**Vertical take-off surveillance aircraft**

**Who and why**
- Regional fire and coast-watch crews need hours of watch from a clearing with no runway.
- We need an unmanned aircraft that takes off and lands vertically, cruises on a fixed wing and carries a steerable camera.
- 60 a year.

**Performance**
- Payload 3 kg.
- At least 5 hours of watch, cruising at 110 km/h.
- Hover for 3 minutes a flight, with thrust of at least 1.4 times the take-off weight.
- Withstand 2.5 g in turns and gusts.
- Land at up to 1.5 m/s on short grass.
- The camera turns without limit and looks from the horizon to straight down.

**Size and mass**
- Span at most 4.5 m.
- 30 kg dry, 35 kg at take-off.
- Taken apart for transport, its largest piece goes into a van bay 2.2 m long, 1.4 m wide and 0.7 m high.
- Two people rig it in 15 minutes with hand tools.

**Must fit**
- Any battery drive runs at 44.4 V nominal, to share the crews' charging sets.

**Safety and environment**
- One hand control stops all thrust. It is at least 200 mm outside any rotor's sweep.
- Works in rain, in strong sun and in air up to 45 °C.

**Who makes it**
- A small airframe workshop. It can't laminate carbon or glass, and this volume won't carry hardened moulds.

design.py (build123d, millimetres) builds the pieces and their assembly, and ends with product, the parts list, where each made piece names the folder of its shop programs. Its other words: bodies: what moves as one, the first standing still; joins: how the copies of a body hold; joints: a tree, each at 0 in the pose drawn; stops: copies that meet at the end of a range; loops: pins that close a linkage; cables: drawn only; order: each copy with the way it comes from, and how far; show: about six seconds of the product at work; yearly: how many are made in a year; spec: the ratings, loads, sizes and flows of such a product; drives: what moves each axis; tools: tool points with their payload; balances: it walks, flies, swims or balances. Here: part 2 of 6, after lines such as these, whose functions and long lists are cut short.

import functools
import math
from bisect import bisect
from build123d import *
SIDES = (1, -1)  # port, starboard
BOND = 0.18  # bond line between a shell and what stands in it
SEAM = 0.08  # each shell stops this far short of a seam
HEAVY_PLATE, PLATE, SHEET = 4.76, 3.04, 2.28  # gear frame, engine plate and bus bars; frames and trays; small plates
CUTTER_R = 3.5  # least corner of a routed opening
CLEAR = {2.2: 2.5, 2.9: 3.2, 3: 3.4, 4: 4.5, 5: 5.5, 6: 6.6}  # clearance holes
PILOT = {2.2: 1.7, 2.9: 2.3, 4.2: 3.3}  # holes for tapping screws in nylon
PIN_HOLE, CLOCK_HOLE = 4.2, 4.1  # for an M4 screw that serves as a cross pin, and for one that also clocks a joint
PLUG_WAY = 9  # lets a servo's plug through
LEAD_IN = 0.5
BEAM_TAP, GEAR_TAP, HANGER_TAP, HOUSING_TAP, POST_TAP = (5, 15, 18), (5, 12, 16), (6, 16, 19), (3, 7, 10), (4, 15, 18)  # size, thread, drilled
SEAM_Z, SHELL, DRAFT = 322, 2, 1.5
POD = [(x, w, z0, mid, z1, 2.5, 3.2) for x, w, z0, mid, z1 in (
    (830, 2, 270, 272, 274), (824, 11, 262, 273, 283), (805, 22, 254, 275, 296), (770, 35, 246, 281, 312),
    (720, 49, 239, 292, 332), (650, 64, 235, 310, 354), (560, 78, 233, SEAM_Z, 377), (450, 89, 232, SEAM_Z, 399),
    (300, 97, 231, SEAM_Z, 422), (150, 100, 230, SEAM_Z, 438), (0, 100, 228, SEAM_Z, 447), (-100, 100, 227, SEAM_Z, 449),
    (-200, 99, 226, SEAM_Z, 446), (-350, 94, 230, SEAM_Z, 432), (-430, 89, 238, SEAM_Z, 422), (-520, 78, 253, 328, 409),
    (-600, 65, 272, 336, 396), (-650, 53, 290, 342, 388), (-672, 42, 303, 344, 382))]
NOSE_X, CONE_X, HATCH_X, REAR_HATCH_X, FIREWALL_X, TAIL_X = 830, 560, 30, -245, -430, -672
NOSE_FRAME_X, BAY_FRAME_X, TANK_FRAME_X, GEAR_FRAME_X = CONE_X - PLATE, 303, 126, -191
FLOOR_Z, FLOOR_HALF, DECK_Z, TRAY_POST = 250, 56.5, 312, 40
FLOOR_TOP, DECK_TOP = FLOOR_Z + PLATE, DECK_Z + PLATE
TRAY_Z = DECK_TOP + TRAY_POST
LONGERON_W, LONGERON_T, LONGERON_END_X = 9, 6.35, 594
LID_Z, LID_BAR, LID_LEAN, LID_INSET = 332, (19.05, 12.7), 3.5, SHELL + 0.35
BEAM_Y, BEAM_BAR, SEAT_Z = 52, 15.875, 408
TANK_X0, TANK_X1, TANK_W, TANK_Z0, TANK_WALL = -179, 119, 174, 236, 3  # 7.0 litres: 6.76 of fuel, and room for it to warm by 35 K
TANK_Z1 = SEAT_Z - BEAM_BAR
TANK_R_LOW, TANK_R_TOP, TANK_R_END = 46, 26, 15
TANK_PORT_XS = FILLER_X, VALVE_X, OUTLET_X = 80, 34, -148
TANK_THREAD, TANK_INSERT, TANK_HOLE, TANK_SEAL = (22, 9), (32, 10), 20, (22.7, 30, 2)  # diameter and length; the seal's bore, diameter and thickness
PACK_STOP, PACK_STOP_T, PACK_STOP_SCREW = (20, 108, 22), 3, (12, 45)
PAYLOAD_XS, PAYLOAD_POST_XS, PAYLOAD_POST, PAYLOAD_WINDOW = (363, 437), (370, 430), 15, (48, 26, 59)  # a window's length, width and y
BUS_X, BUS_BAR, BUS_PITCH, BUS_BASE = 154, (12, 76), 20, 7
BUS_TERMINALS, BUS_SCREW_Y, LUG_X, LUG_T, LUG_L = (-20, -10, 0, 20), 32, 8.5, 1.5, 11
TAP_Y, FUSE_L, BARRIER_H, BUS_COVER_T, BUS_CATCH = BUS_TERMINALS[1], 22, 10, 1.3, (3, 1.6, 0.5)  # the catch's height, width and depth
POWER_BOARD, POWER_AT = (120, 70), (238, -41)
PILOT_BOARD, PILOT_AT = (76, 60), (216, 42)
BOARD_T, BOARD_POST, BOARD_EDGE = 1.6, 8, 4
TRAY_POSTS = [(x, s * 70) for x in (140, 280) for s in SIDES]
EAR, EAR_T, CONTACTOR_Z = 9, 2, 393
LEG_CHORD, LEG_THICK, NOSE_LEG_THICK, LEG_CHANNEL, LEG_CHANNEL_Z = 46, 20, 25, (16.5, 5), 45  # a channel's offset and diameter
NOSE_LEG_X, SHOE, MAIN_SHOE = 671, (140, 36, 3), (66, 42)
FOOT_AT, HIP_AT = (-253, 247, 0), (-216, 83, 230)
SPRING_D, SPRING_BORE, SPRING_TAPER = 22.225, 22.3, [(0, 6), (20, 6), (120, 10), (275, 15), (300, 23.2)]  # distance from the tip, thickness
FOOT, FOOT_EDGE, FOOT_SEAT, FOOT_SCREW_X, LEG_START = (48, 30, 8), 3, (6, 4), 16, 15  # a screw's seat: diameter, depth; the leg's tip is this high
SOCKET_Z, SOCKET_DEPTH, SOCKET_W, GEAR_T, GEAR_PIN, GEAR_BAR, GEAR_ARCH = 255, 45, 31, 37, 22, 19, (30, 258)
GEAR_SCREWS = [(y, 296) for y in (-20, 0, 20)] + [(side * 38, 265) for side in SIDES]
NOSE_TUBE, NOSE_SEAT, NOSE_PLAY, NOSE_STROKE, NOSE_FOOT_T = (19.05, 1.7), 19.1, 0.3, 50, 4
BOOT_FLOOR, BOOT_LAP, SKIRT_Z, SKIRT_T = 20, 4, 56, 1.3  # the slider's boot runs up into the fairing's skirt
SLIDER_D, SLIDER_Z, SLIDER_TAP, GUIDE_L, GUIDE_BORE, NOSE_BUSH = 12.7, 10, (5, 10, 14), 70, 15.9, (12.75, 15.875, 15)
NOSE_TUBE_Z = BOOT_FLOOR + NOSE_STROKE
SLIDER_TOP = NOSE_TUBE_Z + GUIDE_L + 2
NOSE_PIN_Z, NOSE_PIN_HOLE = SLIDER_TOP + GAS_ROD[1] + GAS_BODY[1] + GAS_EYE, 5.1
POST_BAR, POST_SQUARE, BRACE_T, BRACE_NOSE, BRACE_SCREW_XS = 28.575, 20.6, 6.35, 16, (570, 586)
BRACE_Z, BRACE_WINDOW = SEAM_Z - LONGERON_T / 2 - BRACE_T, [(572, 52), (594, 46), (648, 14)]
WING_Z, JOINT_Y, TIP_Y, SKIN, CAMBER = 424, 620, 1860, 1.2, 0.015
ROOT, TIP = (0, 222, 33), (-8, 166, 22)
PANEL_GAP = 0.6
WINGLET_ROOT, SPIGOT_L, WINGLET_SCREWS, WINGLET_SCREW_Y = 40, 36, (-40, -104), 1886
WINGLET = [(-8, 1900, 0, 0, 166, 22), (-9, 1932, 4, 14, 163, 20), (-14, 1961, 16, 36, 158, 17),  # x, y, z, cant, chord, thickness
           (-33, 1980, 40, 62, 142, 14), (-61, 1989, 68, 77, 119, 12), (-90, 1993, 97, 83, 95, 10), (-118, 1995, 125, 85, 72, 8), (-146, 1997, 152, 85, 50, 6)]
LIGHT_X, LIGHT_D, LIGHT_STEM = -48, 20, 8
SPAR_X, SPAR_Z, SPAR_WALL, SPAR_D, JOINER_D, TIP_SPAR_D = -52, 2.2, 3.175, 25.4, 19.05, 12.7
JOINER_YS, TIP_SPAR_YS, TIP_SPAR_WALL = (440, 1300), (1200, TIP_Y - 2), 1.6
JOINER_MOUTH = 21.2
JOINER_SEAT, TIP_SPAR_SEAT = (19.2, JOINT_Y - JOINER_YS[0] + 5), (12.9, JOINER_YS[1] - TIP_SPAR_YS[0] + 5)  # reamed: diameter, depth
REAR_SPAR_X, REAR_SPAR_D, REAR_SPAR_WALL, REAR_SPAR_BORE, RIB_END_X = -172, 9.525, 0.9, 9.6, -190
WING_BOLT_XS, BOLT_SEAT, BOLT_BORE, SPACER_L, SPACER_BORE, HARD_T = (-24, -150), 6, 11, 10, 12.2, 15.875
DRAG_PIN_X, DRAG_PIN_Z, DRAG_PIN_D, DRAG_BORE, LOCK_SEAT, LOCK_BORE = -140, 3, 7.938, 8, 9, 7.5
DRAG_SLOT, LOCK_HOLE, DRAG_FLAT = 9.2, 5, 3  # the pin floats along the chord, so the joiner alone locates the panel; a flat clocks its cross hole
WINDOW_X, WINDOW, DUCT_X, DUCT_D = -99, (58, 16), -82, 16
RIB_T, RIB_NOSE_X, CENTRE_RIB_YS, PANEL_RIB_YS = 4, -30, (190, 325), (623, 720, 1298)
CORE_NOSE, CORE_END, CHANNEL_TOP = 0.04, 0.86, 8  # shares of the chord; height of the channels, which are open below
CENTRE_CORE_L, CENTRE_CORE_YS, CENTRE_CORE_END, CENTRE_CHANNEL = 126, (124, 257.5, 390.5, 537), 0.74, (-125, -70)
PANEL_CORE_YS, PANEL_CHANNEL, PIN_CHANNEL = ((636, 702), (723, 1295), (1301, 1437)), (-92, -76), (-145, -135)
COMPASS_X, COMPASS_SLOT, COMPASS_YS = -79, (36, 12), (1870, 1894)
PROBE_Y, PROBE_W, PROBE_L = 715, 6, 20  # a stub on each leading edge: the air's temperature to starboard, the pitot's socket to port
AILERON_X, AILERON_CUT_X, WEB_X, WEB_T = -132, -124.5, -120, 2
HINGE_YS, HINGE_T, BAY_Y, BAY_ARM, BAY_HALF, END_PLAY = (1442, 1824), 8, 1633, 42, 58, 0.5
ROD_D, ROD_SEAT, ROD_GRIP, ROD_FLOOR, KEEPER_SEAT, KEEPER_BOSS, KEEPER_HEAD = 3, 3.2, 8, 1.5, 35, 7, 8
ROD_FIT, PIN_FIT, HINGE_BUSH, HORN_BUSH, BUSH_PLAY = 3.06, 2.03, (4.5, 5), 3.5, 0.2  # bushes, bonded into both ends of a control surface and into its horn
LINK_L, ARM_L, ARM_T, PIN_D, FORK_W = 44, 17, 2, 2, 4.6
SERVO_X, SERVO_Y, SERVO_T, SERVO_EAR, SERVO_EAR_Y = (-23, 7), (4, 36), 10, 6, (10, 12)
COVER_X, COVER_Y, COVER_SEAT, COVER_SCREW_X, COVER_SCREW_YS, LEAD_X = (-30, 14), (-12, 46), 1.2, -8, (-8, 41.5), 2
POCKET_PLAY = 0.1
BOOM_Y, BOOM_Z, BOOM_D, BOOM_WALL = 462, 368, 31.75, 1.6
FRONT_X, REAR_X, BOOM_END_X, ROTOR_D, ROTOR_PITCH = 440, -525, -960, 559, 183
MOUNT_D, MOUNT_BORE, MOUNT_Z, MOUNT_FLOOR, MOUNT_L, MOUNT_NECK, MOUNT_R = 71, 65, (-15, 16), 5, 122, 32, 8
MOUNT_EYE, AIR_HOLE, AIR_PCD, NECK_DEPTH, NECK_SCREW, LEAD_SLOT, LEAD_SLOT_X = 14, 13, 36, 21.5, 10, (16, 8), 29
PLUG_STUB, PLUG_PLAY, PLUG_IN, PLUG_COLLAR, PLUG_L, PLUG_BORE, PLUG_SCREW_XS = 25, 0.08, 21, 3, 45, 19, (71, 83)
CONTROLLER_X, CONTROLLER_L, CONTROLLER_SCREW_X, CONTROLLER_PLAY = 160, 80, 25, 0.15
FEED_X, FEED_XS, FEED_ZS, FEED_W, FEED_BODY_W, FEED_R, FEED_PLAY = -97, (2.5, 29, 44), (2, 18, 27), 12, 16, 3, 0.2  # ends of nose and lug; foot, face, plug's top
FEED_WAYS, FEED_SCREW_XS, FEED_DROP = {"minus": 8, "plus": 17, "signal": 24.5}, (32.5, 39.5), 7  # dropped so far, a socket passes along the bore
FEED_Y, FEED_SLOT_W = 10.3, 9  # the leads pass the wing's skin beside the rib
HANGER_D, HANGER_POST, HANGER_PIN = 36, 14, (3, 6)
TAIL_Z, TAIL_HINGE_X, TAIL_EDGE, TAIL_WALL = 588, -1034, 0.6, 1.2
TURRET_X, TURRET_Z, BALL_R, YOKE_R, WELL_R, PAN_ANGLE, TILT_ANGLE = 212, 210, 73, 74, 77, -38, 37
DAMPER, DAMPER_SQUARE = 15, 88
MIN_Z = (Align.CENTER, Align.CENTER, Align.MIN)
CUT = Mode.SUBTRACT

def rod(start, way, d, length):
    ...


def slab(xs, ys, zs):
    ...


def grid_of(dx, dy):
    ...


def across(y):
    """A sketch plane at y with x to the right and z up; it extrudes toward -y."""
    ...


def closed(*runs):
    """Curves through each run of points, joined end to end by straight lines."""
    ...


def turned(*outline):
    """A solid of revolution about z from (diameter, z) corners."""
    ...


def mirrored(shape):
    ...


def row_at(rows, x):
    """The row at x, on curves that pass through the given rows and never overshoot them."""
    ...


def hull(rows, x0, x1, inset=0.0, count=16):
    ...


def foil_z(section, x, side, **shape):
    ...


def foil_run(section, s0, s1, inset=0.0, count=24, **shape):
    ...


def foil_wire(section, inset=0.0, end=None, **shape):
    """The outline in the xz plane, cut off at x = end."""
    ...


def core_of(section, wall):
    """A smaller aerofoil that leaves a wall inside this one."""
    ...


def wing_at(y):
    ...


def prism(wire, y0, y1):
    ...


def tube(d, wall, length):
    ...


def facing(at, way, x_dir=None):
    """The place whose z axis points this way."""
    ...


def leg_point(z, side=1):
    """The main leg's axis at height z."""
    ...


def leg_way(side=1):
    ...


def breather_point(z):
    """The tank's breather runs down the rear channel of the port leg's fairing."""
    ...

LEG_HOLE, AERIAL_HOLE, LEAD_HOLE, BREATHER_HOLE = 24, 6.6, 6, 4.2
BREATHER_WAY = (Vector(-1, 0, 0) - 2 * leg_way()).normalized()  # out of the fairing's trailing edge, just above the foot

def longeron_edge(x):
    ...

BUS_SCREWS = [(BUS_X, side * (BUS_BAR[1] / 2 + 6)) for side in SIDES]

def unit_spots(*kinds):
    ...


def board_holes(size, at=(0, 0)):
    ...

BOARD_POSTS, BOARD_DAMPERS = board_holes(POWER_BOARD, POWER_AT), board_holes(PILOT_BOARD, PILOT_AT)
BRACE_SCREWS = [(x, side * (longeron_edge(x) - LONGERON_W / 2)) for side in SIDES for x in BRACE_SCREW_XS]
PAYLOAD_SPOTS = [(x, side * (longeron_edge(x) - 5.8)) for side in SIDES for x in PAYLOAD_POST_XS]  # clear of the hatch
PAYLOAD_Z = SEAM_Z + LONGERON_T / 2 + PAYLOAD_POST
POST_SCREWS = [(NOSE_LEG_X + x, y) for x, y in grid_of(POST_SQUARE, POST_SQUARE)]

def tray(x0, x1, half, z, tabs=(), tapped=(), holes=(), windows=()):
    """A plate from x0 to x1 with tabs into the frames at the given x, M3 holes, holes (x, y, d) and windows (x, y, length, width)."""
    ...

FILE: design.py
def make_battery_stop():
    """An angle with gussets, across the end of both packs."""
    long, wide, high = PACK_STOP
    with BuildPart() as part:
        with BuildSketch(Plane.XZ):
            Polygon((0, 0), (long, 0), (long, PACK_STOP_T), (PACK_STOP_T, PACK_STOP_T), (PACK_STOP_T, high), (0, high), align=None)
        extrude(amount=wide / 2, both=True)
        for y in (-wide / 3, 0, wide / 3):
            with BuildSketch(across(y)):
                Polygon((PACK_STOP_T, PACK_STOP_T), (long, PACK_STOP_T), (PACK_STOP_T, high), align=None)
            extrude(amount=PACK_STOP_T / 2, both=True)
        with Locations(*[(PACK_STOP_SCREW[0], side * PACK_STOP_SCREW[1], PACK_STOP_T) for side in SIDES]):
            Hole(CLEAR[3] / 2)
    return part.part


def make_payload_plate():
    """Bridges the packs; two straps pass its windows and hold the load."""
    edge = [(x, longeron_edge(x) - 2.5) for x in PAYLOAD_XS]
    length, width, y = PAYLOAD_WINDOW
    with BuildPart() as part:
        with BuildSketch(Plane.XY.offset(PAYLOAD_Z)) as sketch:
            Polygon(*[(x, -half) for x, half in edge], *edge[::-1], align=None)
            fillet(sketch.vertices(), CUTTER_R)
            with Locations(*[(sum(PAYLOAD_XS) / 2, side * y) for side in SIDES]):
                RectangleRounded(length, width, CUTTER_R, mode=CUT)
            with Locations(*PAYLOAD_SPOTS):
                Circle(CLEAR[3] / 2, mode=CUT)
        extrude(amount=SHEET)
    return part.part


def make_turret_deck():
    ends = (TANK_FRAME_X + PLATE, BAY_FRAME_X)
    holes = [(TURRET_X + x, y, CLEAR[4]) for x, y in grid_of(DAMPER_SQUARE, DAMPER_SQUARE)] + [(TURRET_X, 0, 82)]
    return tray(*ends, 83, DECK_Z, ends, TRAY_POSTS + unit_spots("driver", "stabiliser"), holes)


def make_avionics_tray():
    return tray(TANK_FRAME_X + 7, BAY_FRAME_X - 3, 78, TRAY_Z, (), BOARD_POSTS + BOARD_DAMPERS + BUS_SCREWS + unit_spots("receiver"),
                [(x, y, CLEAR[3]) for x, y in TRAY_POSTS], [(*PILOT_AT, 46, 32), (TURRET_X + 20, 1, 70, 13)])


def make_rear_tray():
    ends = (FIREWALL_X + PLATE, GEAR_FRAME_X)
    return tray(*ends, 74, DECK_Z, ends, unit_spots("engine unit", "pump", "backup"), windows=[(-396, 0, 32, 116), (-225, -17, 40, 82), (-236, 52, 56, 28)])


def make_wing_beam():
    rear = GEAR_FRAME_X + HEAVY_PLATE
    with BuildPart() as part:
        with BuildSketch(Plane.YZ.offset(rear)):
            Rectangle(BEAM_BAR, BEAM_BAR)
        extrude(amount=TANK_FRAME_X - rear)
        with Locations(*[(x, 0, 0) for x in WING_BOLT_XS]):
            Hole(3)
        for x, way in ((rear, 1), (TANK_FRAME_X, -1)):
            add(tapped_hole(*BEAM_TAP).moved(facing((x, 0, 0), (-way, 0, 0))), mode=CUT)
    return part.part


def tapped_hole(d, thread, drilled):
    """Down from z = 0: the thread at its major diameter, the tap drill's hole below it, and the drill's point."""
    core = {3: 2.5, 4: 3.3, 5: 4.2, 6: 5}[d]
    return turned((0, 0), (d, 0), (d, -thread), (core, -thread), (core, -drilled), (0, -drilled - 0.3 * core))


LID_FOOT = SEAM_Z + LONGERON_T / 2 - LID_Z
LID_YS, LID_DEPTH, LID_DIP = (LID_FOOT, LID_FOOT + LID_BAR[1]), 7, -LID_INSET * math.tan(math.radians(LID_LEAN))


def make_lid_block():
    lean = math.tan(math.radians(LID_LEAN))
    with BuildPart() as part:  # z looks out, y up
        with BuildSketch(Plane.YZ):
            Polygon(*[(y, -LID_DEPTH) for y in LID_YS], *[(y, -lean * (y - LID_DIP)) for y in LID_YS[::-1]], align=None)
        extrude(amount=LID_BAR[0] / 2, both=True)
        add(rod((0, LID_DIP + lean, 1), (0, -lean, -1), 3, 2 * LID_DEPTH), mode=CUT)
    return part.part


BUS_BLOCK = (BUS_PITCH + BUS_BAR[0] + 4, BUS_BAR[1] + 2)


def make_bus_block():
    catch_z, catch_w, catch_deep = BUS_CATCH
    with BuildPart() as part:
        with BuildSketch():
            RectangleRounded(*BUS_BLOCK, 3)
        extrude(amount=BUS_BASE)
        with Locations(*[(0, way * BUS_BLOCK[1] / 2, catch_z - 0.2) for way in SIDES]):  # grooves for the cover's catches
            Box(BUS_PITCH + 1, 2 * catch_deep + 0.6, catch_w + 0.3, align=MIN_Z, mode=CUT)
        with BuildSketch():
            SlotCenterToCenter(2 * BUS_SCREWS[0][1], 10, rotation=90)
        extrude(amount=EAR_T)
        with Locations((0, 0, BUS_BASE)):
            Box(2, BUS_BLOCK[1], BARRIER_H, align=MIN_Z)  # barrier between the poles
        with Locations(*[(0, y, EAR_T) for _, y in BUS_SCREWS]):
            Hole(CLEAR[3] / 2)
        with Locations(*[(x, y, BUS_BASE) for x, y in grid_of(BUS_PITCH, 2 * BUS_SCREW_Y)]):
            Hole(PILOT[2.2] / 2, BUS_BASE - 1.5)
    return part.part


def make_bus_cover():
    """Snaps over both bars; only the lugs' sleeved barrels stand out of it."""
    catch_z, catch_w, catch_deep = BUS_CATCH
    wide, long, top = BUS_BLOCK[0] + 0.5, BUS_BLOCK[1] + 0.5, BUS_BASE + BARRIER_H
    with BuildPart() as part:
        with BuildSketch(Plane.XY.offset(catch_z)):
            RectangleRounded(wide + 2 * BUS_COVER_T, long + 2 * BUS_COVER_T, 2)
        extrude(amount=top + BUS_COVER_T - catch_z)
        Box(wide, long, top, align=MIN_Z, mode=CUT)
        for way in SIDES:
            inner, tip = way * long / 2, way * (BUS_BLOCK[1] / 2 - catch_deep)
            with BuildSketch(Plane.YZ):
                Polygon((inner, catch_z), (tip, catch_z + catch_w - 0.3), (tip, catch_z + catch_w), (inner, catch_z + catch_w), align=None)
            extrude(amount=BUS_PITCH / 2, both=True)
        with Locations(*[(pole * (BUS_PITCH / 2 + LUG_X), y) for pole in SIDES for y in BUS_TERMINALS]):
            Box(9.2, 10, 2 * top, align=MIN_Z, mode=CUT)
        with Locations(*grid_of(BUS_PITCH + 1, long)):  # slits that free the catches
            Box(1, 4 * BUS_COVER_T, top, align=MIN_Z, mode=CUT)
    return part.part


def make_bus_bar():
    with BuildPart() as part:
        with BuildSketch():
            RectangleRounded(*BUS_BAR, 2)
            with Locations(*[(0, way * BUS_SCREW_Y) for way in SIDES]):
                Circle(CLEAR[2.2] / 2, mode=CUT)
            with Locations(*[(0, y) for y in BUS_TERMINALS]):
                Circle(2, mode=CUT)
        extrude(amount=HEAVY_PLATE)
    return part.part


def board(size):
    with BuildPart() as part:
        with BuildSketch():
            Rectangle(*size)
            with Locations(*board_holes(size)):
                Circle(1.6, mode=CUT)
        extrude(amount=BOARD_T)
    return part.part


def make_power_board():
    return board(POWER_BOARD)


def make_autopilot_board():
    return board(PILOT_BOARD)


def tank_section(inset=0.0):
    with BuildSketch(Plane.YZ) as sketch:
        with Locations((0, (TANK_Z0 + TANK_Z1) / 2)):
            Rectangle(TANK_W - 2 * inset, TANK_Z1 - TANK_Z0 - 2 * inset)
        fillet(sketch.vertices().group_by(Axis.Y)[0], TANK_R_LOW - inset)
        fillet(sketch.vertices().group_by(Axis.Y)[-1], TANK_R_TOP - inset)
    return sketch.sketch


def tank_body(inset=0.0):
    with BuildPart() as part:
        extrude(Pos(TANK_X0 + inset, 0, 0) * tank_section(inset), amount=TANK_X1 - TANK_X0 - 2 * inset)
        ends = part.faces().sort_by(Axis.X)
        fillet(ends[0].edges() + ends[-1].edges(), TANK_R_END - inset)
    return part.part


TANK_PORTS = [Pos(x, 0, TANK_Z1) for x in TANK_PORT_XS]


def tank_boss():
    """The wall that forms round an insert."""
    r, deep = TANK_INSERT[0] / 2 + TANK_WALL, TANK_INSERT[1] + TANK_WALL
    with BuildPart() as part:
        with BuildSketch(Plane.XZ) as sketch:
            Polygon((0, 0), (0, -deep), (r, -deep), (r, -TANK_WALL), (r + 4, -TANK_WALL), (r + 4, 0), align=None)
            fillet([v for v in sketch.vertices() if abs(v.X - r) < 0.01], TANK_WALL)
        revolve(axis=Axis.Z)
    return part.part


def make_tank():
    with BuildPart() as part:
        add(tank_body())
        with BuildPart(mode=CUT):
            add(tank_body(TANK_WALL))
            add([at * tank_boss() for at in TANK_PORTS], mode=CUT)
        with Locations(*TANK_PORTS):
            CounterBoreHole(TANK_HOLE / 2, TANK_INSERT[0] / 2, TANK_INSERT[1], 2 * TANK_INSERT[1])
    return part.part


# ---------------------------------------------------------------- legs

def gear_corners():
    """The port half of the gear beam's outline, as (y, z)."""
    mouth, way = leg_point(SOCKET_Z), leg_way()
    up = Vector(way.Y, way.Z).normalized()
    out, mouth = Vector(up.Y, -up.X) * (SOCKET_W / 2), Vector(mouth.Y, mouth.Z)
    top = mouth + out + up * (SOCKET_DEPTH + 7)
    return [(GEAR_ARCH[0], top.Y - GEAR_BAR), GEAR_ARCH, *(tuple(p)[:2] for p in (mouth - out, mouth + out, top))]


def gear_pin(side):
    """Where the leg's cross screw enters the gear beam's rear face."""
    p = leg_point(SOCKET_Z, side) + leg_way(side) * GEAR_PIN
    return Vector(GEAR_FRAME_X - GEAR_T, p.Y, p.Z)


def make_gear_beam():
    half = gear_corners()
    with BuildPart() as part:
        with BuildSketch(Plane.YZ.offset(GEAR_FRAME_X)) as sketch:
            Polygon(*half, *[(-y, z) for y, z in half[::-1]], align=None)
            for corners, radius in ((half[:1], 8), (half[1:], 3)):
                fillet([v for v in sketch.vertices() if any(math.dist((abs(v.X), v.Y), c) < 0.01 for c in corners)], radius)
        extrude(amount=-GEAR_T)
        for side in SIDES:
            add(rod(leg_point(SOCKET_Z, side) - leg_way(side) * 5, leg_way(side), SPRING_BORE, SOCKET_DEPTH + 5), mode=CUT)
            add([rod(gear_pin(side), (1, 0, 0), 4, GEAR_T), rod(gear_pin(side), (1, 0, 0), CLEAR[4], GEAR_T / 2)], mode=CUT)
        add([tapped_hole(*GEAR_TAP).moved(facing((GEAR_FRAME_X, y, z), (1, 0, 0))) for y, z in GEAR_SCREWS], mode=CUT)
    return part.part


MAIN_LEG_L = (leg_point(SOCKET_Z) - leg_point(LEG_START)).length + SOCKET_DEPTH
MAIN_LEG_PIN, MAIN_LEG_SLANT = MAIN_LEG_L - SOCKET_DEPTH + GEAR_PIN, Vector(math.sqrt(1 - leg_way().X ** 2), 0, leg_way().X)


def leaf(play=0.0):
    """The spring bar, from its tip along z."""
    edge = [(thick / 2 + play, s) for s, thick in SPRING_TAPER]
    with BuildPart() as part:
        Cylinder(SPRING_D / 2 + play, MAIN_LEG_L, align=MIN_Z)
        with BuildSketch(Plane.YZ):
            Polygon((SPRING_D, 0), (SPRING_D, edge[-1][1]), *edge[::-1], align=None)
            mirror(about=Plane.YZ)
        extrude(amount=SPRING_D, both=True, mode=CUT)
    return part.part


def make_main_leg():
    with BuildPart() as part:
        add(leaf())
        add(rod(Vector(0, 0, MAIN_LEG_PIN) - MAIN_LEG_SLANT * SPRING_D, MAIN_LEG_SLANT, PIN_HOLE, 2 * SPRING_D), mode=CUT)
    return part.part


def hip(proud):
    return hull(POD, -280, -150, -proud, 4)


FOOT_T = FOOT[2]
FEET = [Pos(p.X, p.Y, 0) for p in (leg_point(FOOT_T + 4, side) for side in SIDES)]  # under the middle of the screws' threads
FOOT_SCREWS = [at * Pos(way * FOOT_SCREW_X, 0, FOOT_SEAT[1]) for at in FEET for way in SIDES]


@functools.cache
def main_leg_fairing():
    """A streamlined sleeve from the port foot up to the belly; the leg stands on its lower end."""
    way, (offset_x, d) = leg_way(), LEG_CHANNEL
    with BuildPart() as part:
        with BuildSketch(Plane(leg_point(FOOT_T))):
            Ellipse(LEG_CHORD / 2, LEG_THICK / 2 / way.Z)
        extrude(amount=250 / way.Z, dir=way)
        add(facing(leg_point(LEG_START), way, (1, 0, 0)) * leaf(BOND), mode=CUT)
        add([rod(leg_point(LEG_CHANNEL_Z) + Vector(end * offset_x, 0, 0), way, d, MAIN_LEG_L) for end in SIDES], mode=CUT)
        add([rod(at.position, (0, 0, 1), PILOT[2.9], 14) for at in FOOT_SCREWS[:2]], mode=CUT)
        add(hip(SHOE[2] + 0.6), mode=CUT)
    return part.part


def make_main_leg_fairing_left():
    with BuildPart() as part:
        add(main_leg_fairing())
        add(rod(breather_point(LEG_CHANNEL_Z + 2) - BREATHER_WAY, BREATHER_WAY, LEG_CHANNEL[1] - 0.4, 30), mode=CUT)
    return part.part


def make_main_leg_fairing_right():
    return mirrored(main_leg_fairing())


@functools.cache
def main_leg_shoe():
    """The dark collar where the port leg leaves the belly."""
    with BuildPart() as part:
        with BuildSketch(Plane(facing(leg_point(HIP_AT[2] - 10), leg_way(), (1, 0, 0)))):
            Ellipse(MAIN_SHOE[0] / 2, MAIN_SHOE[1] / 2)
            RectangleRounded(LEG_HOLE, LEG_THICK, 5, mode=CUT)
        extrude(amount=50)
        add(hip(SHOE[2]), mode=Mode.INTERSECT)
        add(hip(SEAM), mode=CUT)
    return part.part


def make_main_leg_shoe_left():
    with BuildPart() as part:
        add(main_leg_shoe())
        add(rod(breather_point(220), leg_way(), LEG_CHANNEL[1], 50), mode=CUT)
    return part.part


def make_main_leg_shoe_right():
    return mirrored(main_leg_shoe())


def make_foot():
    """A skid with a ramp all round; its screws' heads lie below the wear."""
    with BuildPart() as part:
        with BuildSketch():
            SlotOverall(*FOOT[:2])
        extrude(amount=FOOT_T)
        chamfer(part.faces().sort_by(Axis.Z)[0].edges(), FOOT_EDGE)
        with Locations(*[facing((way * FOOT_SCREW_X, 0, 0), (0, 0, -1)) for way in SIDES]):
            CounterBoreHole(CLEAR[2.9] / 2, FOOT_SEAT[0] / 2, FOOT_SEAT[1])
    return part.part


def make_nose_brace():
    """Carries the post's top on both longerons; the radios' cables pass its window."""
    edge = [*((x, longeron_edge(x)) for x in (CONE_X + BOND, LONGERON_END_X)), (NOSE_LEG_X + BRACE_NOSE, BRACE_NOSE)]
    with BuildPart() as part:
        with BuildSketch(Plane.XY.offset(BRACE_Z)) as sketch:
            for half, mode in ((edge, Mode.ADD), (BRACE_WINDOW, CUT)):
                Polygon(*[(x, -y) for x, y in half], *half[::-1], align=None, mode=mode)
            fillet(sketch.vertices(), CUTTER_R)
            with Locations(*BRACE_SCREWS, *POST_SCREWS):
                Circle(CLEAR[4] / 2, mode=CUT)
        extrude(amount=BRACE_T)
    return part.part


POST_L, NOSE_TUBE_L, SLIDER_L = BRACE_Z - FLOOR_TOP, BRACE_Z - NOSE_TUBE_Z, SLIDER_TOP - SLIDER_Z
POST_TAPS = [facing((x, y, z), (0, 0, way)) for z, way in ((POST_L, 1), (0, -1)) for x, y in grid_of(POST_SQUARE, POST_SQUARE)]


def make_nose_post():
    with BuildPart() as part:
        Box(POST_BAR, POST_BAR, POST_L, align=MIN_Z)
        with Locations(facing((0, 0, 0), (0, 0, -1))):
            CounterSinkHole(NOSE_SEAT / 2, NOSE_SEAT / 2 + LEAD_IN, counter_sink_angle=90)
        add([at * tapped_hole(*POST_TAP) for at in POST_TAPS], mode=CUT)
        add([rod((0, 0, NOSE_PIN_Z - FLOOR_TOP), (0, way, 0), d, POST_BAR) for way, d in ((1, NOSE_PIN_HOLE), (-1, 5))], mode=CUT)
    return part.part


def make_nose_leg():
    with BuildPart() as part:
        add(tube(*NOSE_TUBE, NOSE_TUBE_L))
        Cylinder(GUIDE_BORE / 2, GUIDE_L, align=MIN_Z, mode=CUT)
        add(rod((0, -POST_BAR / 2, NOSE_PIN_Z - NOSE_TUBE_Z), (0, 1, 0), NOSE_PIN_HOLE, POST_BAR), mode=CUT)
    return part.part


def make_nose_slider():
    with BuildPart() as part:
        Cylinder(SLIDER_D / 2, SLIDER_L, align=MIN_Z)
        add(Pos(0, 0, SLIDER_L) * tapped_hole(*SLIDER_TAP), mode=CUT)
    return part.part


def nose_section(inset, z0, z1):
    """The nose leg's streamline shape, so far inside its fairing's."""
    with BuildPart() as part:
        with BuildSketch(Plane((NOSE_LEG_X, 0, z0))):
            Ellipse(LEG_CHORD / 2 - inset, NOSE_LEG_THICK / 2 - inset)
        extrude(amount=z1 - z0)
    return part.part


def make_nose_leg_fairing():
    with BuildPart() as part:
        add(nose_section(0, SKIRT_Z, FLOOR_Z))
        add(nose_section(SKIRT_T, SKIRT_Z, SKIRT_Z + BOOT_LAP + NOSE_STROKE + 1), mode=CUT)
        with Locations((NOSE_LEG_X, 0, 0)):
            Cylinder(NOSE_TUBE[0] / 2 + 0.1, FLOOR_Z, align=MIN_Z, mode=CUT)
            with GridLocations(30, 0, 2, 1):
                Cylinder(3.5, FLOOR_Z, align=MIN_Z, mode=CUT)
        add(hull(POD, 630, 710, -SHOE[2] - BOND, 4), mode=CUT)
    return part.part


def make_nose_boot():
    """The skirt keeps it from turning, and its floor meets the tube at the stroke's end."""
    with BuildPart() as part:
        add(nose_section(SKIRT_T + NOSE_PLAY, NOSE_FOOT_T, SKIRT_Z + BOOT_LAP))
        add([rod((NOSE_LEG_X, 0, z), (0, 0, 1), d, SKIRT_Z) for z, d in ((SLIDER_Z, SLIDER_D + 0.2), (BOOT_FLOOR, NOSE_TUBE[0] + 2 * NOSE_PLAY))], mode=CUT)
    return part.part


def make_nose_foot():
    """It grips, so the skids hold their place on a slope."""
    return nose_section(SKIRT_T + NOSE_PLAY, 0, NOSE_FOOT_T)


def make_nose_leg_shoe():
    with BuildPart() as part:
        with BuildSketch(Plane((NOSE_LEG_X + 4, 0, 215))):
            Ellipse(SHOE[0] / 2, SHOE[1] / 2)
            with Locations((-4, 0)):
                Circle(NOSE_TUBE[0] / 2 + 2 * NOSE_PLAY, mode=CUT)
        extrude(amount=40)
        add(hull(POD, 595, 755, -SHOE[2], 8), mode=Mode.INTERSECT)
        add(hull(POD, 595, 755, -SEAM, 8), mode=CUT)
    return part.part


# ---------------------------------------------------------------- servo bays and control surfaces

def servo_pocket():
    """Room for the case, its ears, the arm and the lead's plug, and the pilot holes of the cover's screws."""
    (x0, x1), (y0, y1), play = SERVO_X, SERVO_Y, POCKET_PLAY
    deep = (-20, SERVO_T / 2 + play)
    return [slab((x0 - play, x1 + play), (y0 - play, y1 + play), deep),
            slab((x0 - SERVO_EAR - 0.3, x1 + SERVO_EAR + 0.3), (SERVO_EAR_Y[0] - play, SERVO_EAR_Y[1] + play), deep),
            slab((-9, 9), (-3, y0), deep), slab((LEAD_X - PLUG_WAY / 2, LEAD_X + PLUG_WAY / 2), (y1, y1 + 18), (-SERVO_T / 2, SERVO_T / 2)),
            *(rod((COVER_SCREW_X, y, 2), (0, 0, -1), PILOT[2.2], 10) for y in COVER_SCREW_YS)]


def cover_block(ys=COVER_Y, play=0.0):
    with BuildPart() as part:
        with BuildSketch(Plane((sum(COVER_X) / 2, sum(ys) / 2, -SERVO_T / 2))):
            RectangleRounded(COVER_X[1] - COVER_X[0] + 2 * play, ys[1] - ys[0] + 2 * play, CUTTER_R + play)
        extrude(amount=-15)
    return part.part


def cover_holes(ys=COVER_SCREW_YS):
    """The arm's slot, and the screws' holes with their seats."""
    seat = -SERVO_T / 2 - COVER_SEAT
    return [slab((-10, 10), (-2.8, 2.8), (-20, 0)),
            *(rod((COVER_SCREW_X, y, z), (0, 0, -1), d, 20) for y in ys for z, d in ((0, CLEAR[2.2]), (seat, 4.8)))]


def flap_wire(section, hinge_x, hinge_z, **shape):
    """A control surface's section: a round nose on the hinge, and the aerofoil behind it."""
    r = min(side * (foil_z(section, hinge_x, side, **shape) - hinge_z) for side in SIDES)
    end = section[0] - section[1]
    top, low = ([Vector(hinge_x, 0, hinge_z + side * r), *(Vector(x, 0, foil_z(section, x, side, **shape)) for x in ((hinge_x + end) / 2, end))] for side in SIDES)
    return Wire([Edge.make_three_point_arc(low[0], (hinge_x + r, 0, hinge_z), top[0]), Edge.make_three_point_arc(*top),
                 Edge.make_line(top[2], low[2]), Edge.make_three_point_arc(*low[::-1])])


def horn():
    """About the hinge, in the link's plane."""
    with BuildPart() as part:
        with BuildSketch(Plane.XZ):
            Polygon((1, -2), (-14, -2), (-3, -ARM_L), (2.5, -ARM_L), align=None)
            with Locations((0, -ARM_L)):
                Circle(3.3)
                Circle((HORN_BUSH + BUSH_PLAY) / 2, mode=CUT)
        extrude(amount=ARM_T / 2, both=True)
    return part.part


def hinge_bore(start, way, length):
    return rod(start, way, HINGE_BUSH[0] + BUSH_PLAY, length)


# ---------------------------------------------------------------- wing, about the root's leading edge

def skin(y0, y1, side):
    wires = []
    for y in (y0, y1):
        outer, inner = (foil_run(wing_at(y), 0, side, inset, 14) for inset in (0, SKIN))
        outer[0], inner[0] = (Vector(p.X, 0, side * SEAM) for p in (outer[0], inner[0]))
        inner[-1] = Vector(outer[-1].X, 0, side * SEAM)
        wires.append(Pos(0, y, 0) * closed(outer, inner[::-1]))
    return Solid.make_loft(wires, ruled=True)


WING_BOLTS = [(x, side * y) for y in (BEAM_Y, BOOM_Y) for side in SIDES for x in WING_BOLT_XS]

LOCKS = [(DRAG_PIN_X, side * (JOINT_Y - HARD_T / 2)) for side in SIDES]


def centre_openings(side):
    """What is routed out of the centre wing's upper (1) or lower (-1) skin."""
    with BuildSketch() as sketch:
        with Locations(*WING_BOLTS):
            Circle(6 if side > 0 else 6.5)
        if side > 0:
            with Locations(*LOCKS):
                Circle(4)
        else:
            with Locations((WINDOW_X + 6, 0)):
                RectangleRounded(WINDOW[0] + 12, 2 * BEAM_Y - HARD_T - 4, 8)
            with Locations(*[(FEED_X, way * (BOOM_Y - FEED_Y)) for way in SIDES]):
                SlotOverall(WINDOW[0], FEED_SLOT_W)
    return sketch.sketch


def panel_openings(side, hand):
    """What is routed out of an outer skin; hand 1 is the port wing."""
    with BuildSketch() as sketch:
        with Locations((AILERON_CUT_X - 45, hand * BAY_Y)):
            RectangleRounded(90, HINGE_YS[1] - HINGE_YS[0] + HINGE_T + 0.4, CUTTER_R)
        if side < 0:
            with Locations((AILERON_X + LINK_L + sum(COVER_X) / 2, hand * BAY_Y)):
                RectangleRounded(COVER_X[1] - COVER_X[0] + 0.6, 2 * (BAY_ARM - COVER_Y[0]) + 0.6, CUTTER_R + 0.3)
        with Locations((wing_at(PROBE_Y)[0] + 4, hand * PROBE_Y)):
            SlotOverall(16, PROBE_W + 1)
    return sketch.sketch


def centre_skin(side):
    with BuildPart() as part:
        add(skin(-JOINT_Y, JOINT_Y, side))
        extrude(centre_openings(side), amount=30, both=True, mode=CUT)
    return part.part


def panel_skin(side, hand):
    with BuildPart() as part:
        add(skin(hand * (JOINT_Y + PANEL_GAP), hand * (TIP_Y - SEAM), side))
        extrude(panel_openings(side, hand), amount=30, both=True, mode=CUT)
    return part.part


def make_centre_skin_upper():
    return centre_skin(1)


def make_centre_skin_lower():
    return centre_skin(-1)


def make_wing_skin_upper_left():
    return panel_skin(1, 1)


def make_wing_skin_lower_left():
    return panel_skin(-1, 1)


def make_wing_skin_upper_right():
    return panel_skin(1, -1)


def make_wing_skin_lower_right():
    return panel_skin(-1, -1)


def rib(y, thick, holes, window=None, end=None):
    """A rib for station y, about y = 0: holes (x, z, d) and a window (x, length, height)"""
    section = wing_at(abs(y) + thick / 2)
    s = math.sqrt((section[0] - end) / section[1] if end else -RIB_END_X / ROOT[1])
    snug, loose = (foil_run(section, -s, s, SKIN + gap) for gap in (BOND, 2 * BOND))
    edge = [a if RIB_NOSE_X < a.X < section[0] - 3 or y < JOINT_Y else b for a, b in zip(snug, loose)]  # a tapered skin rests just behind the nose
    with BuildPart() as part:
        add(prism(closed(edge), -thick / 2, thick / 2))
        with BuildSketch(Plane.XZ):
            for x, z, d in holes:
                with Locations((x, z)):
                    Circle(d / 2)
            if window:
                with Locations((window[0], DRAG_PIN_Z)):
                    SlotOverall(*window[1:])
        extrude(amount=thick, both=True, mode=CUT)
    return part.part


CENTRE_HOLES = [(SPAR_X, SPAR_Z, SPAR_D + 0.1), (REAR_SPAR_X, SPAR_Z, REAR_SPAR_BORE)]
SPACER_SEAT = SEAT_Z + SPACER_L - WING_Z


def make_hardpoint_rib():
    with BuildPart() as part:
        add(rib(0, HARD_T, CENTRE_HOLES, (WINDOW_X, *WINDOW)))
        for x in WING_BOLT_XS:
            add([rod((x, 0, -20), (0, 0, 1), CLEAR[6], 40), rod((x, 0, BOLT_SEAT), (0, 0, 1), BOLT_BORE, 20), rod((x, 0, SPACER_SEAT), (0, 0, -1), SPACER_BORE, 20)], mode=CUT)
    return part.part


def make_joint_rib():
    with BuildPart() as part:
        add(rib(0, HARD_T, CENTRE_HOLES + [(DUCT_X, DRAG_PIN_Z, DUCT_D)], (-112, 30, WINDOW[1])))
        with BuildSketch(Plane.XZ):
            with Locations((DRAG_PIN_X, DRAG_PIN_Z)):
                SlotOverall(DRAG_SLOT, DRAG_BORE)
        extrude(amount=HARD_T, both=True, mode=CUT)
        add([rod((DRAG_PIN_X, 0, z), (0, 0, 1), d, 40) for z, d in ((-20, 4), (DRAG_PIN_Z, CLEAR[4]), (LOCK_SEAT, LOCK_BORE))], mode=CUT)
    return part.part


def make_centre_rib():
    return rib(0, RIB_T, CENTRE_HOLES, (WINDOW_X, *WINDOW))


def panel_rib(k):
    holes = [(SPAR_X, SPAR_Z, JOINER_D + 0.2), (DUCT_X, DRAG_PIN_Z, DUCT_D)] + [(DRAG_PIN_X, DRAG_PIN_Z, DRAG_PIN_D + 0.2)] * (k == 0)
    return rib(PANEL_RIB_YS[k], RIB_T, holes, (-113, 32, 16 - 2 * k))


def make_wing_rib_a():
    return panel_rib(0)


def make_wing_rib_b():
    with BuildPart() as part:
        add(panel_rib(1))
        with BuildSketch(Plane.XZ):  # takes the drag pin's flat
            with Locations((DRAG_PIN_X, DRAG_PIN_Z)):
                Circle(DRAG_PIN_D / 2 + 0.1)
                with Locations((0, DRAG_FLAT + 0.05)):
                    Rectangle(DRAG_PIN_D, DRAG_PIN_D, align=(Align.CENTER, Align.MIN), mode=CUT)
        extrude(amount=RIB_T, both=True, mode=CUT)
    return part.part


def make_wing_rib_c():
    return panel_rib(2)


# Each core: its two stations, the share of the chord at which it ends, the width of its spar's groove, and its channels
CORES = {"centre": ((-CENTRE_CORE_L / 2, CENTRE_CORE_L / 2), CENTRE_CORE_END, SPAR_D + 0.2, [CENTRE_CHANNEL]),
         "root": (PANEL_CORE_YS[0], CORE_END, JOINER_D + 0.2, [PANEL_CHANNEL, PIN_CHANNEL]),
         "main": (PANEL_CORE_YS[1], CORE_END, JOINER_D + 0.2, [PANEL_CHANNEL]),
         "tip": (PANEL_CORE_YS[2], CORE_END, TIP_SPAR_D + 0.2, [PANEL_CHANNEL])}


def core_plan(kind):
    """A core's corners, seen from above."""
    ys, end = CORES[kind][:2]
    return [(wing_at(y)[0] - share * wing_at(y)[1], y) for share, way in ((CORE_NOSE, 1), (end, -1)) for y in ys[::way]]


@functools.cache
def wing_core(kind):
    """It drops onto the spar and the cables from above."""
    (y0, y1), _, groove, channels = CORES[kind]
    with BuildPart() as part:
        loft([Face(Pos(0, y, 0) * closed(foil_run(wing_at(y), -0.97, 0.97, SKIN + BOND, 48))) for y in (y0, y1)], ruled=True)
        with BuildSketch():
            Polygon(*core_plan(kind), align=None)
        extrude(amount=ROOT[2], both=True, mode=Mode.INTERSECT)
        with BuildSketch(across(y1)):
            with Locations((SPAR_X, SPAR_Z - groove / 2)):
                SlotCenterToCenter(groove, groove, rotation=90)
            for x0, x1 in channels:
                with Locations(((x0 + x1) / 2, CHANNEL_TOP)):
                    Rectangle(x1 - x0, ROOT[2], align=(Align.CENTER, Align.MAX))
        extrude(amount=y1 - y0, mode=CUT)
    return part.part


def make_centre_core():
    return wing_core("centre")


def make_root_core_left():
    return wing_core("root")


def make_main_core_left():
    return wing_core("main")


def make_tip_core_left():
    return wing_core("tip")


def make_root_core_right():
    return mirrored(wing_core("root"))


def make_main_core_right():
    return mirrored(wing_core("main"))


def make_tip_core_right():
    return mirrored(wing_core("tip"))


def make_centre_spar():
    with BuildPart() as part:
        add(tube(SPAR_D, SPAR_WALL, 2 * JOINT_Y))
        with Locations(*[facing((0, 0, JOINT_Y + side * JOINT_Y), (0, 0, side)) for side in SIDES]):
            CounterSinkHole(JOINER_SEAT[0] / 2, JOINER_MOUTH / 2, JOINER_SEAT[1], 90)
    return part.part


def make_rear_spar():
    return tube(REAR_SPAR_D, REAR_SPAR_WALL, 2 * JOINT_Y)


JOINER_L = JOINER_YS[1] - JOINER_YS[0]


def make_wing_joiner():
    with BuildPart() as part:
        add(tube(JOINER_D, SPAR_WALL, JOINER_L))
        add(rod((0, 0, JOINER_L), (0, 0, -1), *TIP_SPAR_SEAT), mode=CUT)
    return part.part


def make_tip_spar():
    return tube(TIP_SPAR_D, TIP_SPAR_WALL, TIP_SPAR_YS[1] - TIP_SPAR_YS[0])


DRAG_PIN_Y = JOINT_Y - HARD_T - 2
DRAG_PIN_L, DRAG_FLAT_L = PANEL_RIB_YS[1] + RIB_T / 2 - DRAG_PIN_Y, RIB_T
DRAG_PIN_OUTLINE = [(0, 0), (DRAG_PIN_D - 2, 0), (DRAG_PIN_D, 2), (DRAG_PIN_D, DRAG_PIN_L), (0, DRAG_PIN_L)]


def make_drag_pin():
    with BuildPart() as part:
        add(turned(*DRAG_PIN_OUTLINE))
        add(rod((-5, 0, LOCKS[0][1] - DRAG_PIN_Y), (1, 0, 0), LOCK_HOLE, 10), mode=CUT)
        add(slab((DRAG_FLAT, 5), (-5, 5), (DRAG_PIN_L - DRAG_FLAT_L, DRAG_PIN_L)), mode=CUT)
    return part.part


TIP_HOLES = [(SPAR_X, SPAR_Z, TIP_SPAR_D + 0.3), (-65, SPAR_Z, PLUG_WAY)]  # spar, cable


def hinge_rib(y, floor=0.0):
    """Closes the end of the aileron bay, carries the hinge rod, and stands out below as a fairing."""
    section, cut = wing_at(y), AILERON_CUT_X - CUTTER_R
    with BuildPart() as part:
        add(rib(y, HINGE_T, TIP_HOLES, (-96, 34, 11), cut - 2))
        add(prism(foil_wire(section), -HINGE_T / 2, HINGE_T / 2) & slab((cut, -250), (-10, 10), (-20, 20)))
        with BuildSketch(Plane.XZ):
            with Locations((cut - 19, foil_z(section, cut - 19, -1) - 1)):
                Ellipse(19, 8)
        extrude(amount=HINGE_T / 2 - 0.5, both=True)
        add(rod((AILERON_X, floor - HINGE_T / 2, SPAR_Z), (0, 1, 0), ROD_SEAT, HINGE_T), mode=CUT)
    return part.part


@functools.cache
def make_hinge_rib_inner_left():
    return hinge_rib(HINGE_YS[0], ROD_FLOOR)


def make_hinge_rib_inner_right():
    return mirrored(make_hinge_rib_inner_left())


def make_hinge_rib_outer():
    return hinge_rib(HINGE_YS[1])


BAY_SERVO = Pos(AILERON_X + LINK_L, -BAY_ARM, SPAR_Z)
BAY_COVER_YS = (COVER_Y[0], 2 * BAY_ARM - COVER_Y[0])
BAY_SCREW_YS = (COVER_SCREW_YS[0], 2 * BAY_ARM - COVER_SCREW_YS[0])
LUG_H = 8


def make_servo_bay():
    """A rib that holds both aileron servos and the middle hinge"""
    pocket = [BAY_SERVO * room for room in servo_pocket()[:-1]]
    with BuildPart() as part:
        add(prism(foil_wire(wing_at(BAY_Y + BAY_HALF), SKIN + BOND, WEB_X - 5), -BAY_HALF, BAY_HALF) & slab((WEB_X, -70), (-60, 60), (-20, SPAR_Z + 7)))
        add(rib(BAY_Y, HINGE_T, TIP_HOLES, None, WEB_X + 1))
        with BuildSketch(Plane.XZ):
            SlotCenterPoint(((AILERON_X + WEB_X) / 2, SPAR_Z), (AILERON_X, SPAR_Z), LUG_H)
        extrude(amount=HINGE_T / 2, both=True)
        add([rod((x, -10, z), (0, 1, 0), d, 20) for x, z, d in TIP_HOLES[1:] + [(AILERON_X, SPAR_Z, ROD_SEAT)]], mode=CUT)
        add(pocket + [mirrored(room) for room in pocket] + [BAY_SERVO * cover_block(BAY_COVER_YS, 0.2)], mode=CUT)
        add(slab((-90, -64), (-6, 6), (-10, SPAR_Z + 3)), mode=CUT)  # way out for the leads
    return part.part


def make_aileron_servo_cover():
    holes = [BAY_SERVO * hole for hole in cover_holes(BAY_SCREW_YS[:1])]
    with BuildPart() as part:
        add(BAY_SERVO * cover_block(BAY_COVER_YS))
        add(prism(foil_wire(wing_at(BAY_Y)), -BAY_HALF, BAY_HALF), mode=Mode.INTERSECT)
        add(holes + [mirrored(hole) for hole in holes], mode=CUT)
    return part.part


def make_aileron_web():
    ends = [HINGE_YS[0] + HINGE_T / 2 + 0.1, HINGE_YS[1] - HINGE_T / 2 - 0.1]
    edge = [(y - BAY_Y, foil_z(wing_at(y), WEB_X - WEB_T, side) - side * (SKIN + BOND)) for side in SIDES for y in ends[::side]]
    with BuildPart() as part:
        with BuildSketch(Plane.YZ):
            Polygon(*edge[::-1], align=None)
            with Locations((0, SPAR_Z)):
                Rectangle(HINGE_T + 0.4, LUG_H + 0.4, mode=CUT)
        extrude(amount=WEB_T / 2, both=True)
    return part.part


AILERON_YS = [(a + HINGE_T / 2 + END_PLAY, b - HINGE_T / 2 - END_PLAY) for a, b in ((HINGE_YS[0], BAY_Y), (BAY_Y, HINGE_YS[1]))]
AILERON_HORN_YS = (BAY_Y - BAY_ARM, BAY_Y + BAY_ARM)


@functools.cache
def aileron(k):
    """The inner (0) or outer (1) half of the port aileron."""
    y0, y1 = AILERON_YS[k]
    rooms = []
    for y in (y0 - 1, y1 + 1):
        section = wing_at(y)
        xs = (AILERON_X - 4, section[0] - section[1] + 12)
        rooms.append(Wire.make_polygon([(x, y, foil_z(section, x, side) - side * SKIN * 1.1) for side in SIDES for x in xs[::side]]))
    with BuildPart() as part:
        loft([Face(Pos(0, y, 0) * flap_wire(wing_at(y), AILERON_X, SPAR_Z)) for y in (y0, y1)], ruled=True)
        add(Pos(AILERON_X, AILERON_HORN_YS[k], SPAR_Z) * horn())
        add([Solid.make_loft(rooms, ruled=True), hinge_bore((AILERON_X, y0, SPAR_Z), (0, 1, 0), y1 - y0)], mode=CUT)
    return part.part


def make_aileron_inner_left():
    return aileron(0)


def make_aileron_outer_left():
    return aileron(1)


def make_aileron_inner_right():
    return mirrored(aileron(0))


def make_aileron_outer_right():
    return mirrored(aileron(1))


AILERON_ROD_YS = (HINGE_YS[0] - HINGE_T / 2 + ROD_FLOOR, TIP_Y + ROD_GRIP)  # it ends under the winglet
AILERON_ROD_L = AILERON_ROD_YS[1] - AILERON_ROD_YS[0]


def pin(length):
    with BuildPart() as part:
        Cylinder(ROD_D / 2, length, align=MIN_Z)
    return part.part


def make_aileron_rod():
    return pin(AILERON_ROD_L)


def winglet_seat(x):
    return foil_z(TIP, x, -1) + 0.3


@functools.cache
def make_tip_block_left():
    """The last rib, with the spigot that holds a compass and that the winglet is screwed to"""
    with BuildPart() as part:
        add(prism(foil_wire(TIP, SKIN + BOND, -150), TIP_Y - 12, TIP_Y))
        add(prism(foil_wire(core_of(TIP, TAIL_WALL), 0.2, -125, edge=0.4), TIP_Y - 1, TIP_Y + SPIGOT_L))
        add([rod((SPAR_X, TIP_SPAR_YS[1], SPAR_Z), (0, -1, 0), TIP_SPAR_D + 0.3, 20), rod((AILERON_X, TIP_Y, SPAR_Z), (0, -1, 0), ROD_SEAT, 20)], mode=CUT)
        with BuildSketch(across(TIP_Y + SPIGOT_L)):
            with Locations((COMPASS_X, SPAR_Z)):
                SlotOverall(*COMPASS_SLOT)
            with Locations((-25, SPAR_Z - 1)):
                SlotOverall(16, 9)
        extrude(amount=60, mode=CUT)
        add([rod((x, WINGLET_SCREW_Y, 5), (0, 0, -1), PILOT[2.9], 20) for x in WINGLET_SCREWS], mode=CUT)
    return part.part


def make_tip_block_right():
    return mirrored(make_tip_block_left())


def light_place(side=1):
    """On the outside of the winglet's bend, looking out."""
    x, y, z, cant, chord, thick = WINGLET[2]
    at = (Pos(0, y, z) * Rot(cant, 0, 0) * Pos(LIGHT_X, 0, foil_z((x, chord, thick), LIGHT_X, -1) + 1.5)).position
    return Plane((at.X, side * at.Y, at.Z), z_dir=(0, side * math.sin(math.radians(cant)), -math.cos(math.radians(cant))))


@functools.cache
def make_winglet_left():
    steps = [(k, *row) for k, row in enumerate([(TIP[0], TIP_Y, 0, 0, *TIP[1:]), *WINGLET], -1)]
    rows = [row_at(steps, k / 3) for k in range(3 * len(WINGLET) - 2)]

    def sections(shrink):
        return [Pos(0, y, z) * Rot(cant, 0, 0) * (foil_wire(core_of((x, c, t), TAIL_WALL), edge=0.4) if shrink else foil_wire((x, c, t)))
                for x, y, z, cant, c, t in rows]

    light, start = light_place(), TIP_Y + SEAM
    with BuildPart() as part:
        add(Solid.make_loft(sections(False)))
        add(prism(foil_wire(TIP), start, TIP_Y + WINGLET_ROOT))
        with BuildPart(mode=CUT):
            add(Solid.make_loft(sections(True)) - slab((-300, 0), (1900, 2100), (WINGLET[-1][2] - 35, 300)))
            add(prism(foil_wire(core_of(TIP, TAIL_WALL), edge=0.4), start - 1, TIP_Y + WINGLET_ROOT))
            add(rod(light.origin - light.z_dir * 4, light.z_dir, LIGHT_D + 4, 10), mode=CUT)
            with Locations((AILERON_X, AILERON_ROD_YS[1] + END_PLAY, 0)):  # the hinge rod's keeper
                Box(10, 3, TIP[2], align=(Align.CENTER, Align.MIN, Align.CENTER), mode=CUT)
        add([rod(light.origin, light.z_dir, LIGHT_D + 0.4, 10), rod(light.origin, -light.z_dir, LIGHT_STEM + 0.2, 5)], mode=CUT)
        for x in WINGLET_SCREWS:
            add([rod((x, WINGLET_SCREW_Y, 0), (0, 0, -1), CLEAR[2.9], 20), rod((x, WINGLET_SCREW_Y, winglet_seat(x)), (0, 0, -1), 6, 5)], mode=CUT)
    return part.part


def make_winglet_right():
    return mirrored(make_winglet_left())


# ---------------------------------------------------------------- booms and lift pods, about the boom's axis

TUBE_X = MOUNT_L / 2 + PLUG_COLLAR  # a boom's end, from the motor's axis
LIFT_BOOM_X, LIFT_BOOM_L = REAR_X + TUBE_X, FRONT_X - REAR_X - 2 * TUBE_X
TAIL_BOOM_L = REAR_X - TUBE_X - BOOM_END_X
PLUG_HOLES = [x - TUBE_X for x in PLUG_SCREW_XS]
CONTROLLER_HOLES = [CONTROLLER_X + way * CONTROLLER_SCREW_X - TUBE_X for way in SIDES]
MOTOR_Z = MOUNT_Z[1] - MOUNT_FLOOR
# The tubes lie along z with their tops toward +x. Holes: z, diameter, top (1) or bottom (-1)
LIFT_BOOM_HOLES = [(z, d, wall) for holes, d, wall in ((PLUG_HOLES, CLOCK_HOLE, 1), (CONTROLLER_HOLES, CLEAR[3], -1)) for end in holes for z in (end, LIFT_BOOM_L - end)]
LIFT_BOOM_HOLES += [(FEED_X + way * x - LIFT_BOOM_X, CLEAR[2.9], 1) for way in SIDES for x in FEED_SCREW_XS]
LIFT_BOOM_HOLES += [(x - LIFT_BOOM_X, HANGER_PIN[0] + 0.1, -1) for x in WING_BOLT_XS]
TAIL_BOOM_HOLES = [(TAIL_BOOM_L - end, CLOCK_HOLE, 1) for end in PLUG_HOLES]


def boom(length, holes):
    with BuildPart() as part:
        add(tube(BOOM_D, BOOM_WALL, length))
        add([rod((0, 0, z), (wall, 0, 0), d, BOOM_D) for z, d, wall in holes], mode=CUT)
    return part.part


def feed_slot():
    """It locates both sockets' noses."""
    with BuildSketch(Plane((0, 0, FEED_X - LIFT_BOOM_X), (0, 0, 1), (1, 0, 0))) as sketch:
        RectangleRounded(2 * (FEED_XS[1] + FEED_PLAY), FEED_W + 2 * FEED_PLAY, FEED_R + 1.5 * FEED_PLAY)
    return sketch.sketch


def make_lift_boom():
    with BuildPart() as part:
        add(boom(LIFT_BOOM_L, LIFT_BOOM_HOLES))
        extrude(feed_slot(), amount=BOOM_D, mode=CUT)
    return part.part


def make_tail_boom():
    return boom(TAIL_BOOM_L, TAIL_BOOM_HOLES)


BOOM_BORE = BOOM_D - 2 * BOOM_WALL
PLUG_FIT = BOOM_BORE - 0.35
PLUG_OUTLINE = [(PLUG_BORE, -PLUG_IN), (PLUG_STUB - 1, -PLUG_IN), (PLUG_STUB - PLUG_PLAY, LEAD_IN - PLUG_IN), (PLUG_STUB - PLUG_PLAY, 0), (BOOM_D - 0.5, 0),
                (BOOM_D - 0.5, PLUG_COLLAR), (PLUG_FIT, PLUG_COLLAR), (PLUG_FIT, PLUG_COLLAR + PLUG_L - 1),
                (PLUG_FIT - 2, PLUG_COLLAR + PLUG_L), (PLUG_BORE, PLUG_COLLAR + PLUG_L)]
PLUG_TAPS = [-NECK_SCREW, *(PLUG_COLLAR + z for z in PLUG_HOLES)]  # in one line, so that they clock the mount to the boom


def make_boom_plug():
    with BuildPart() as part:
        add(turned(*PLUG_OUTLINE))
        add([rod((0, 0, z), (1, 0, 0), 4, BOOM_D) for z in PLUG_TAPS], mode=CUT)
    return part.part


def mount_outline(d):
    """A cup between two necks."""
    with BuildSketch(Plane.XY.offset(MOUNT_Z[0])) as sketch:
        Circle(d / 2)
        RectangleRounded(MOUNT_L, MOUNT_NECK, 1.5)
        fillet([v for v in sketch.vertices() if abs(abs(v.Y) - MOUNT_NECK / 2) < 0.01 and abs(v.X) < d / 2], MOUNT_R)
    return sketch.sketch
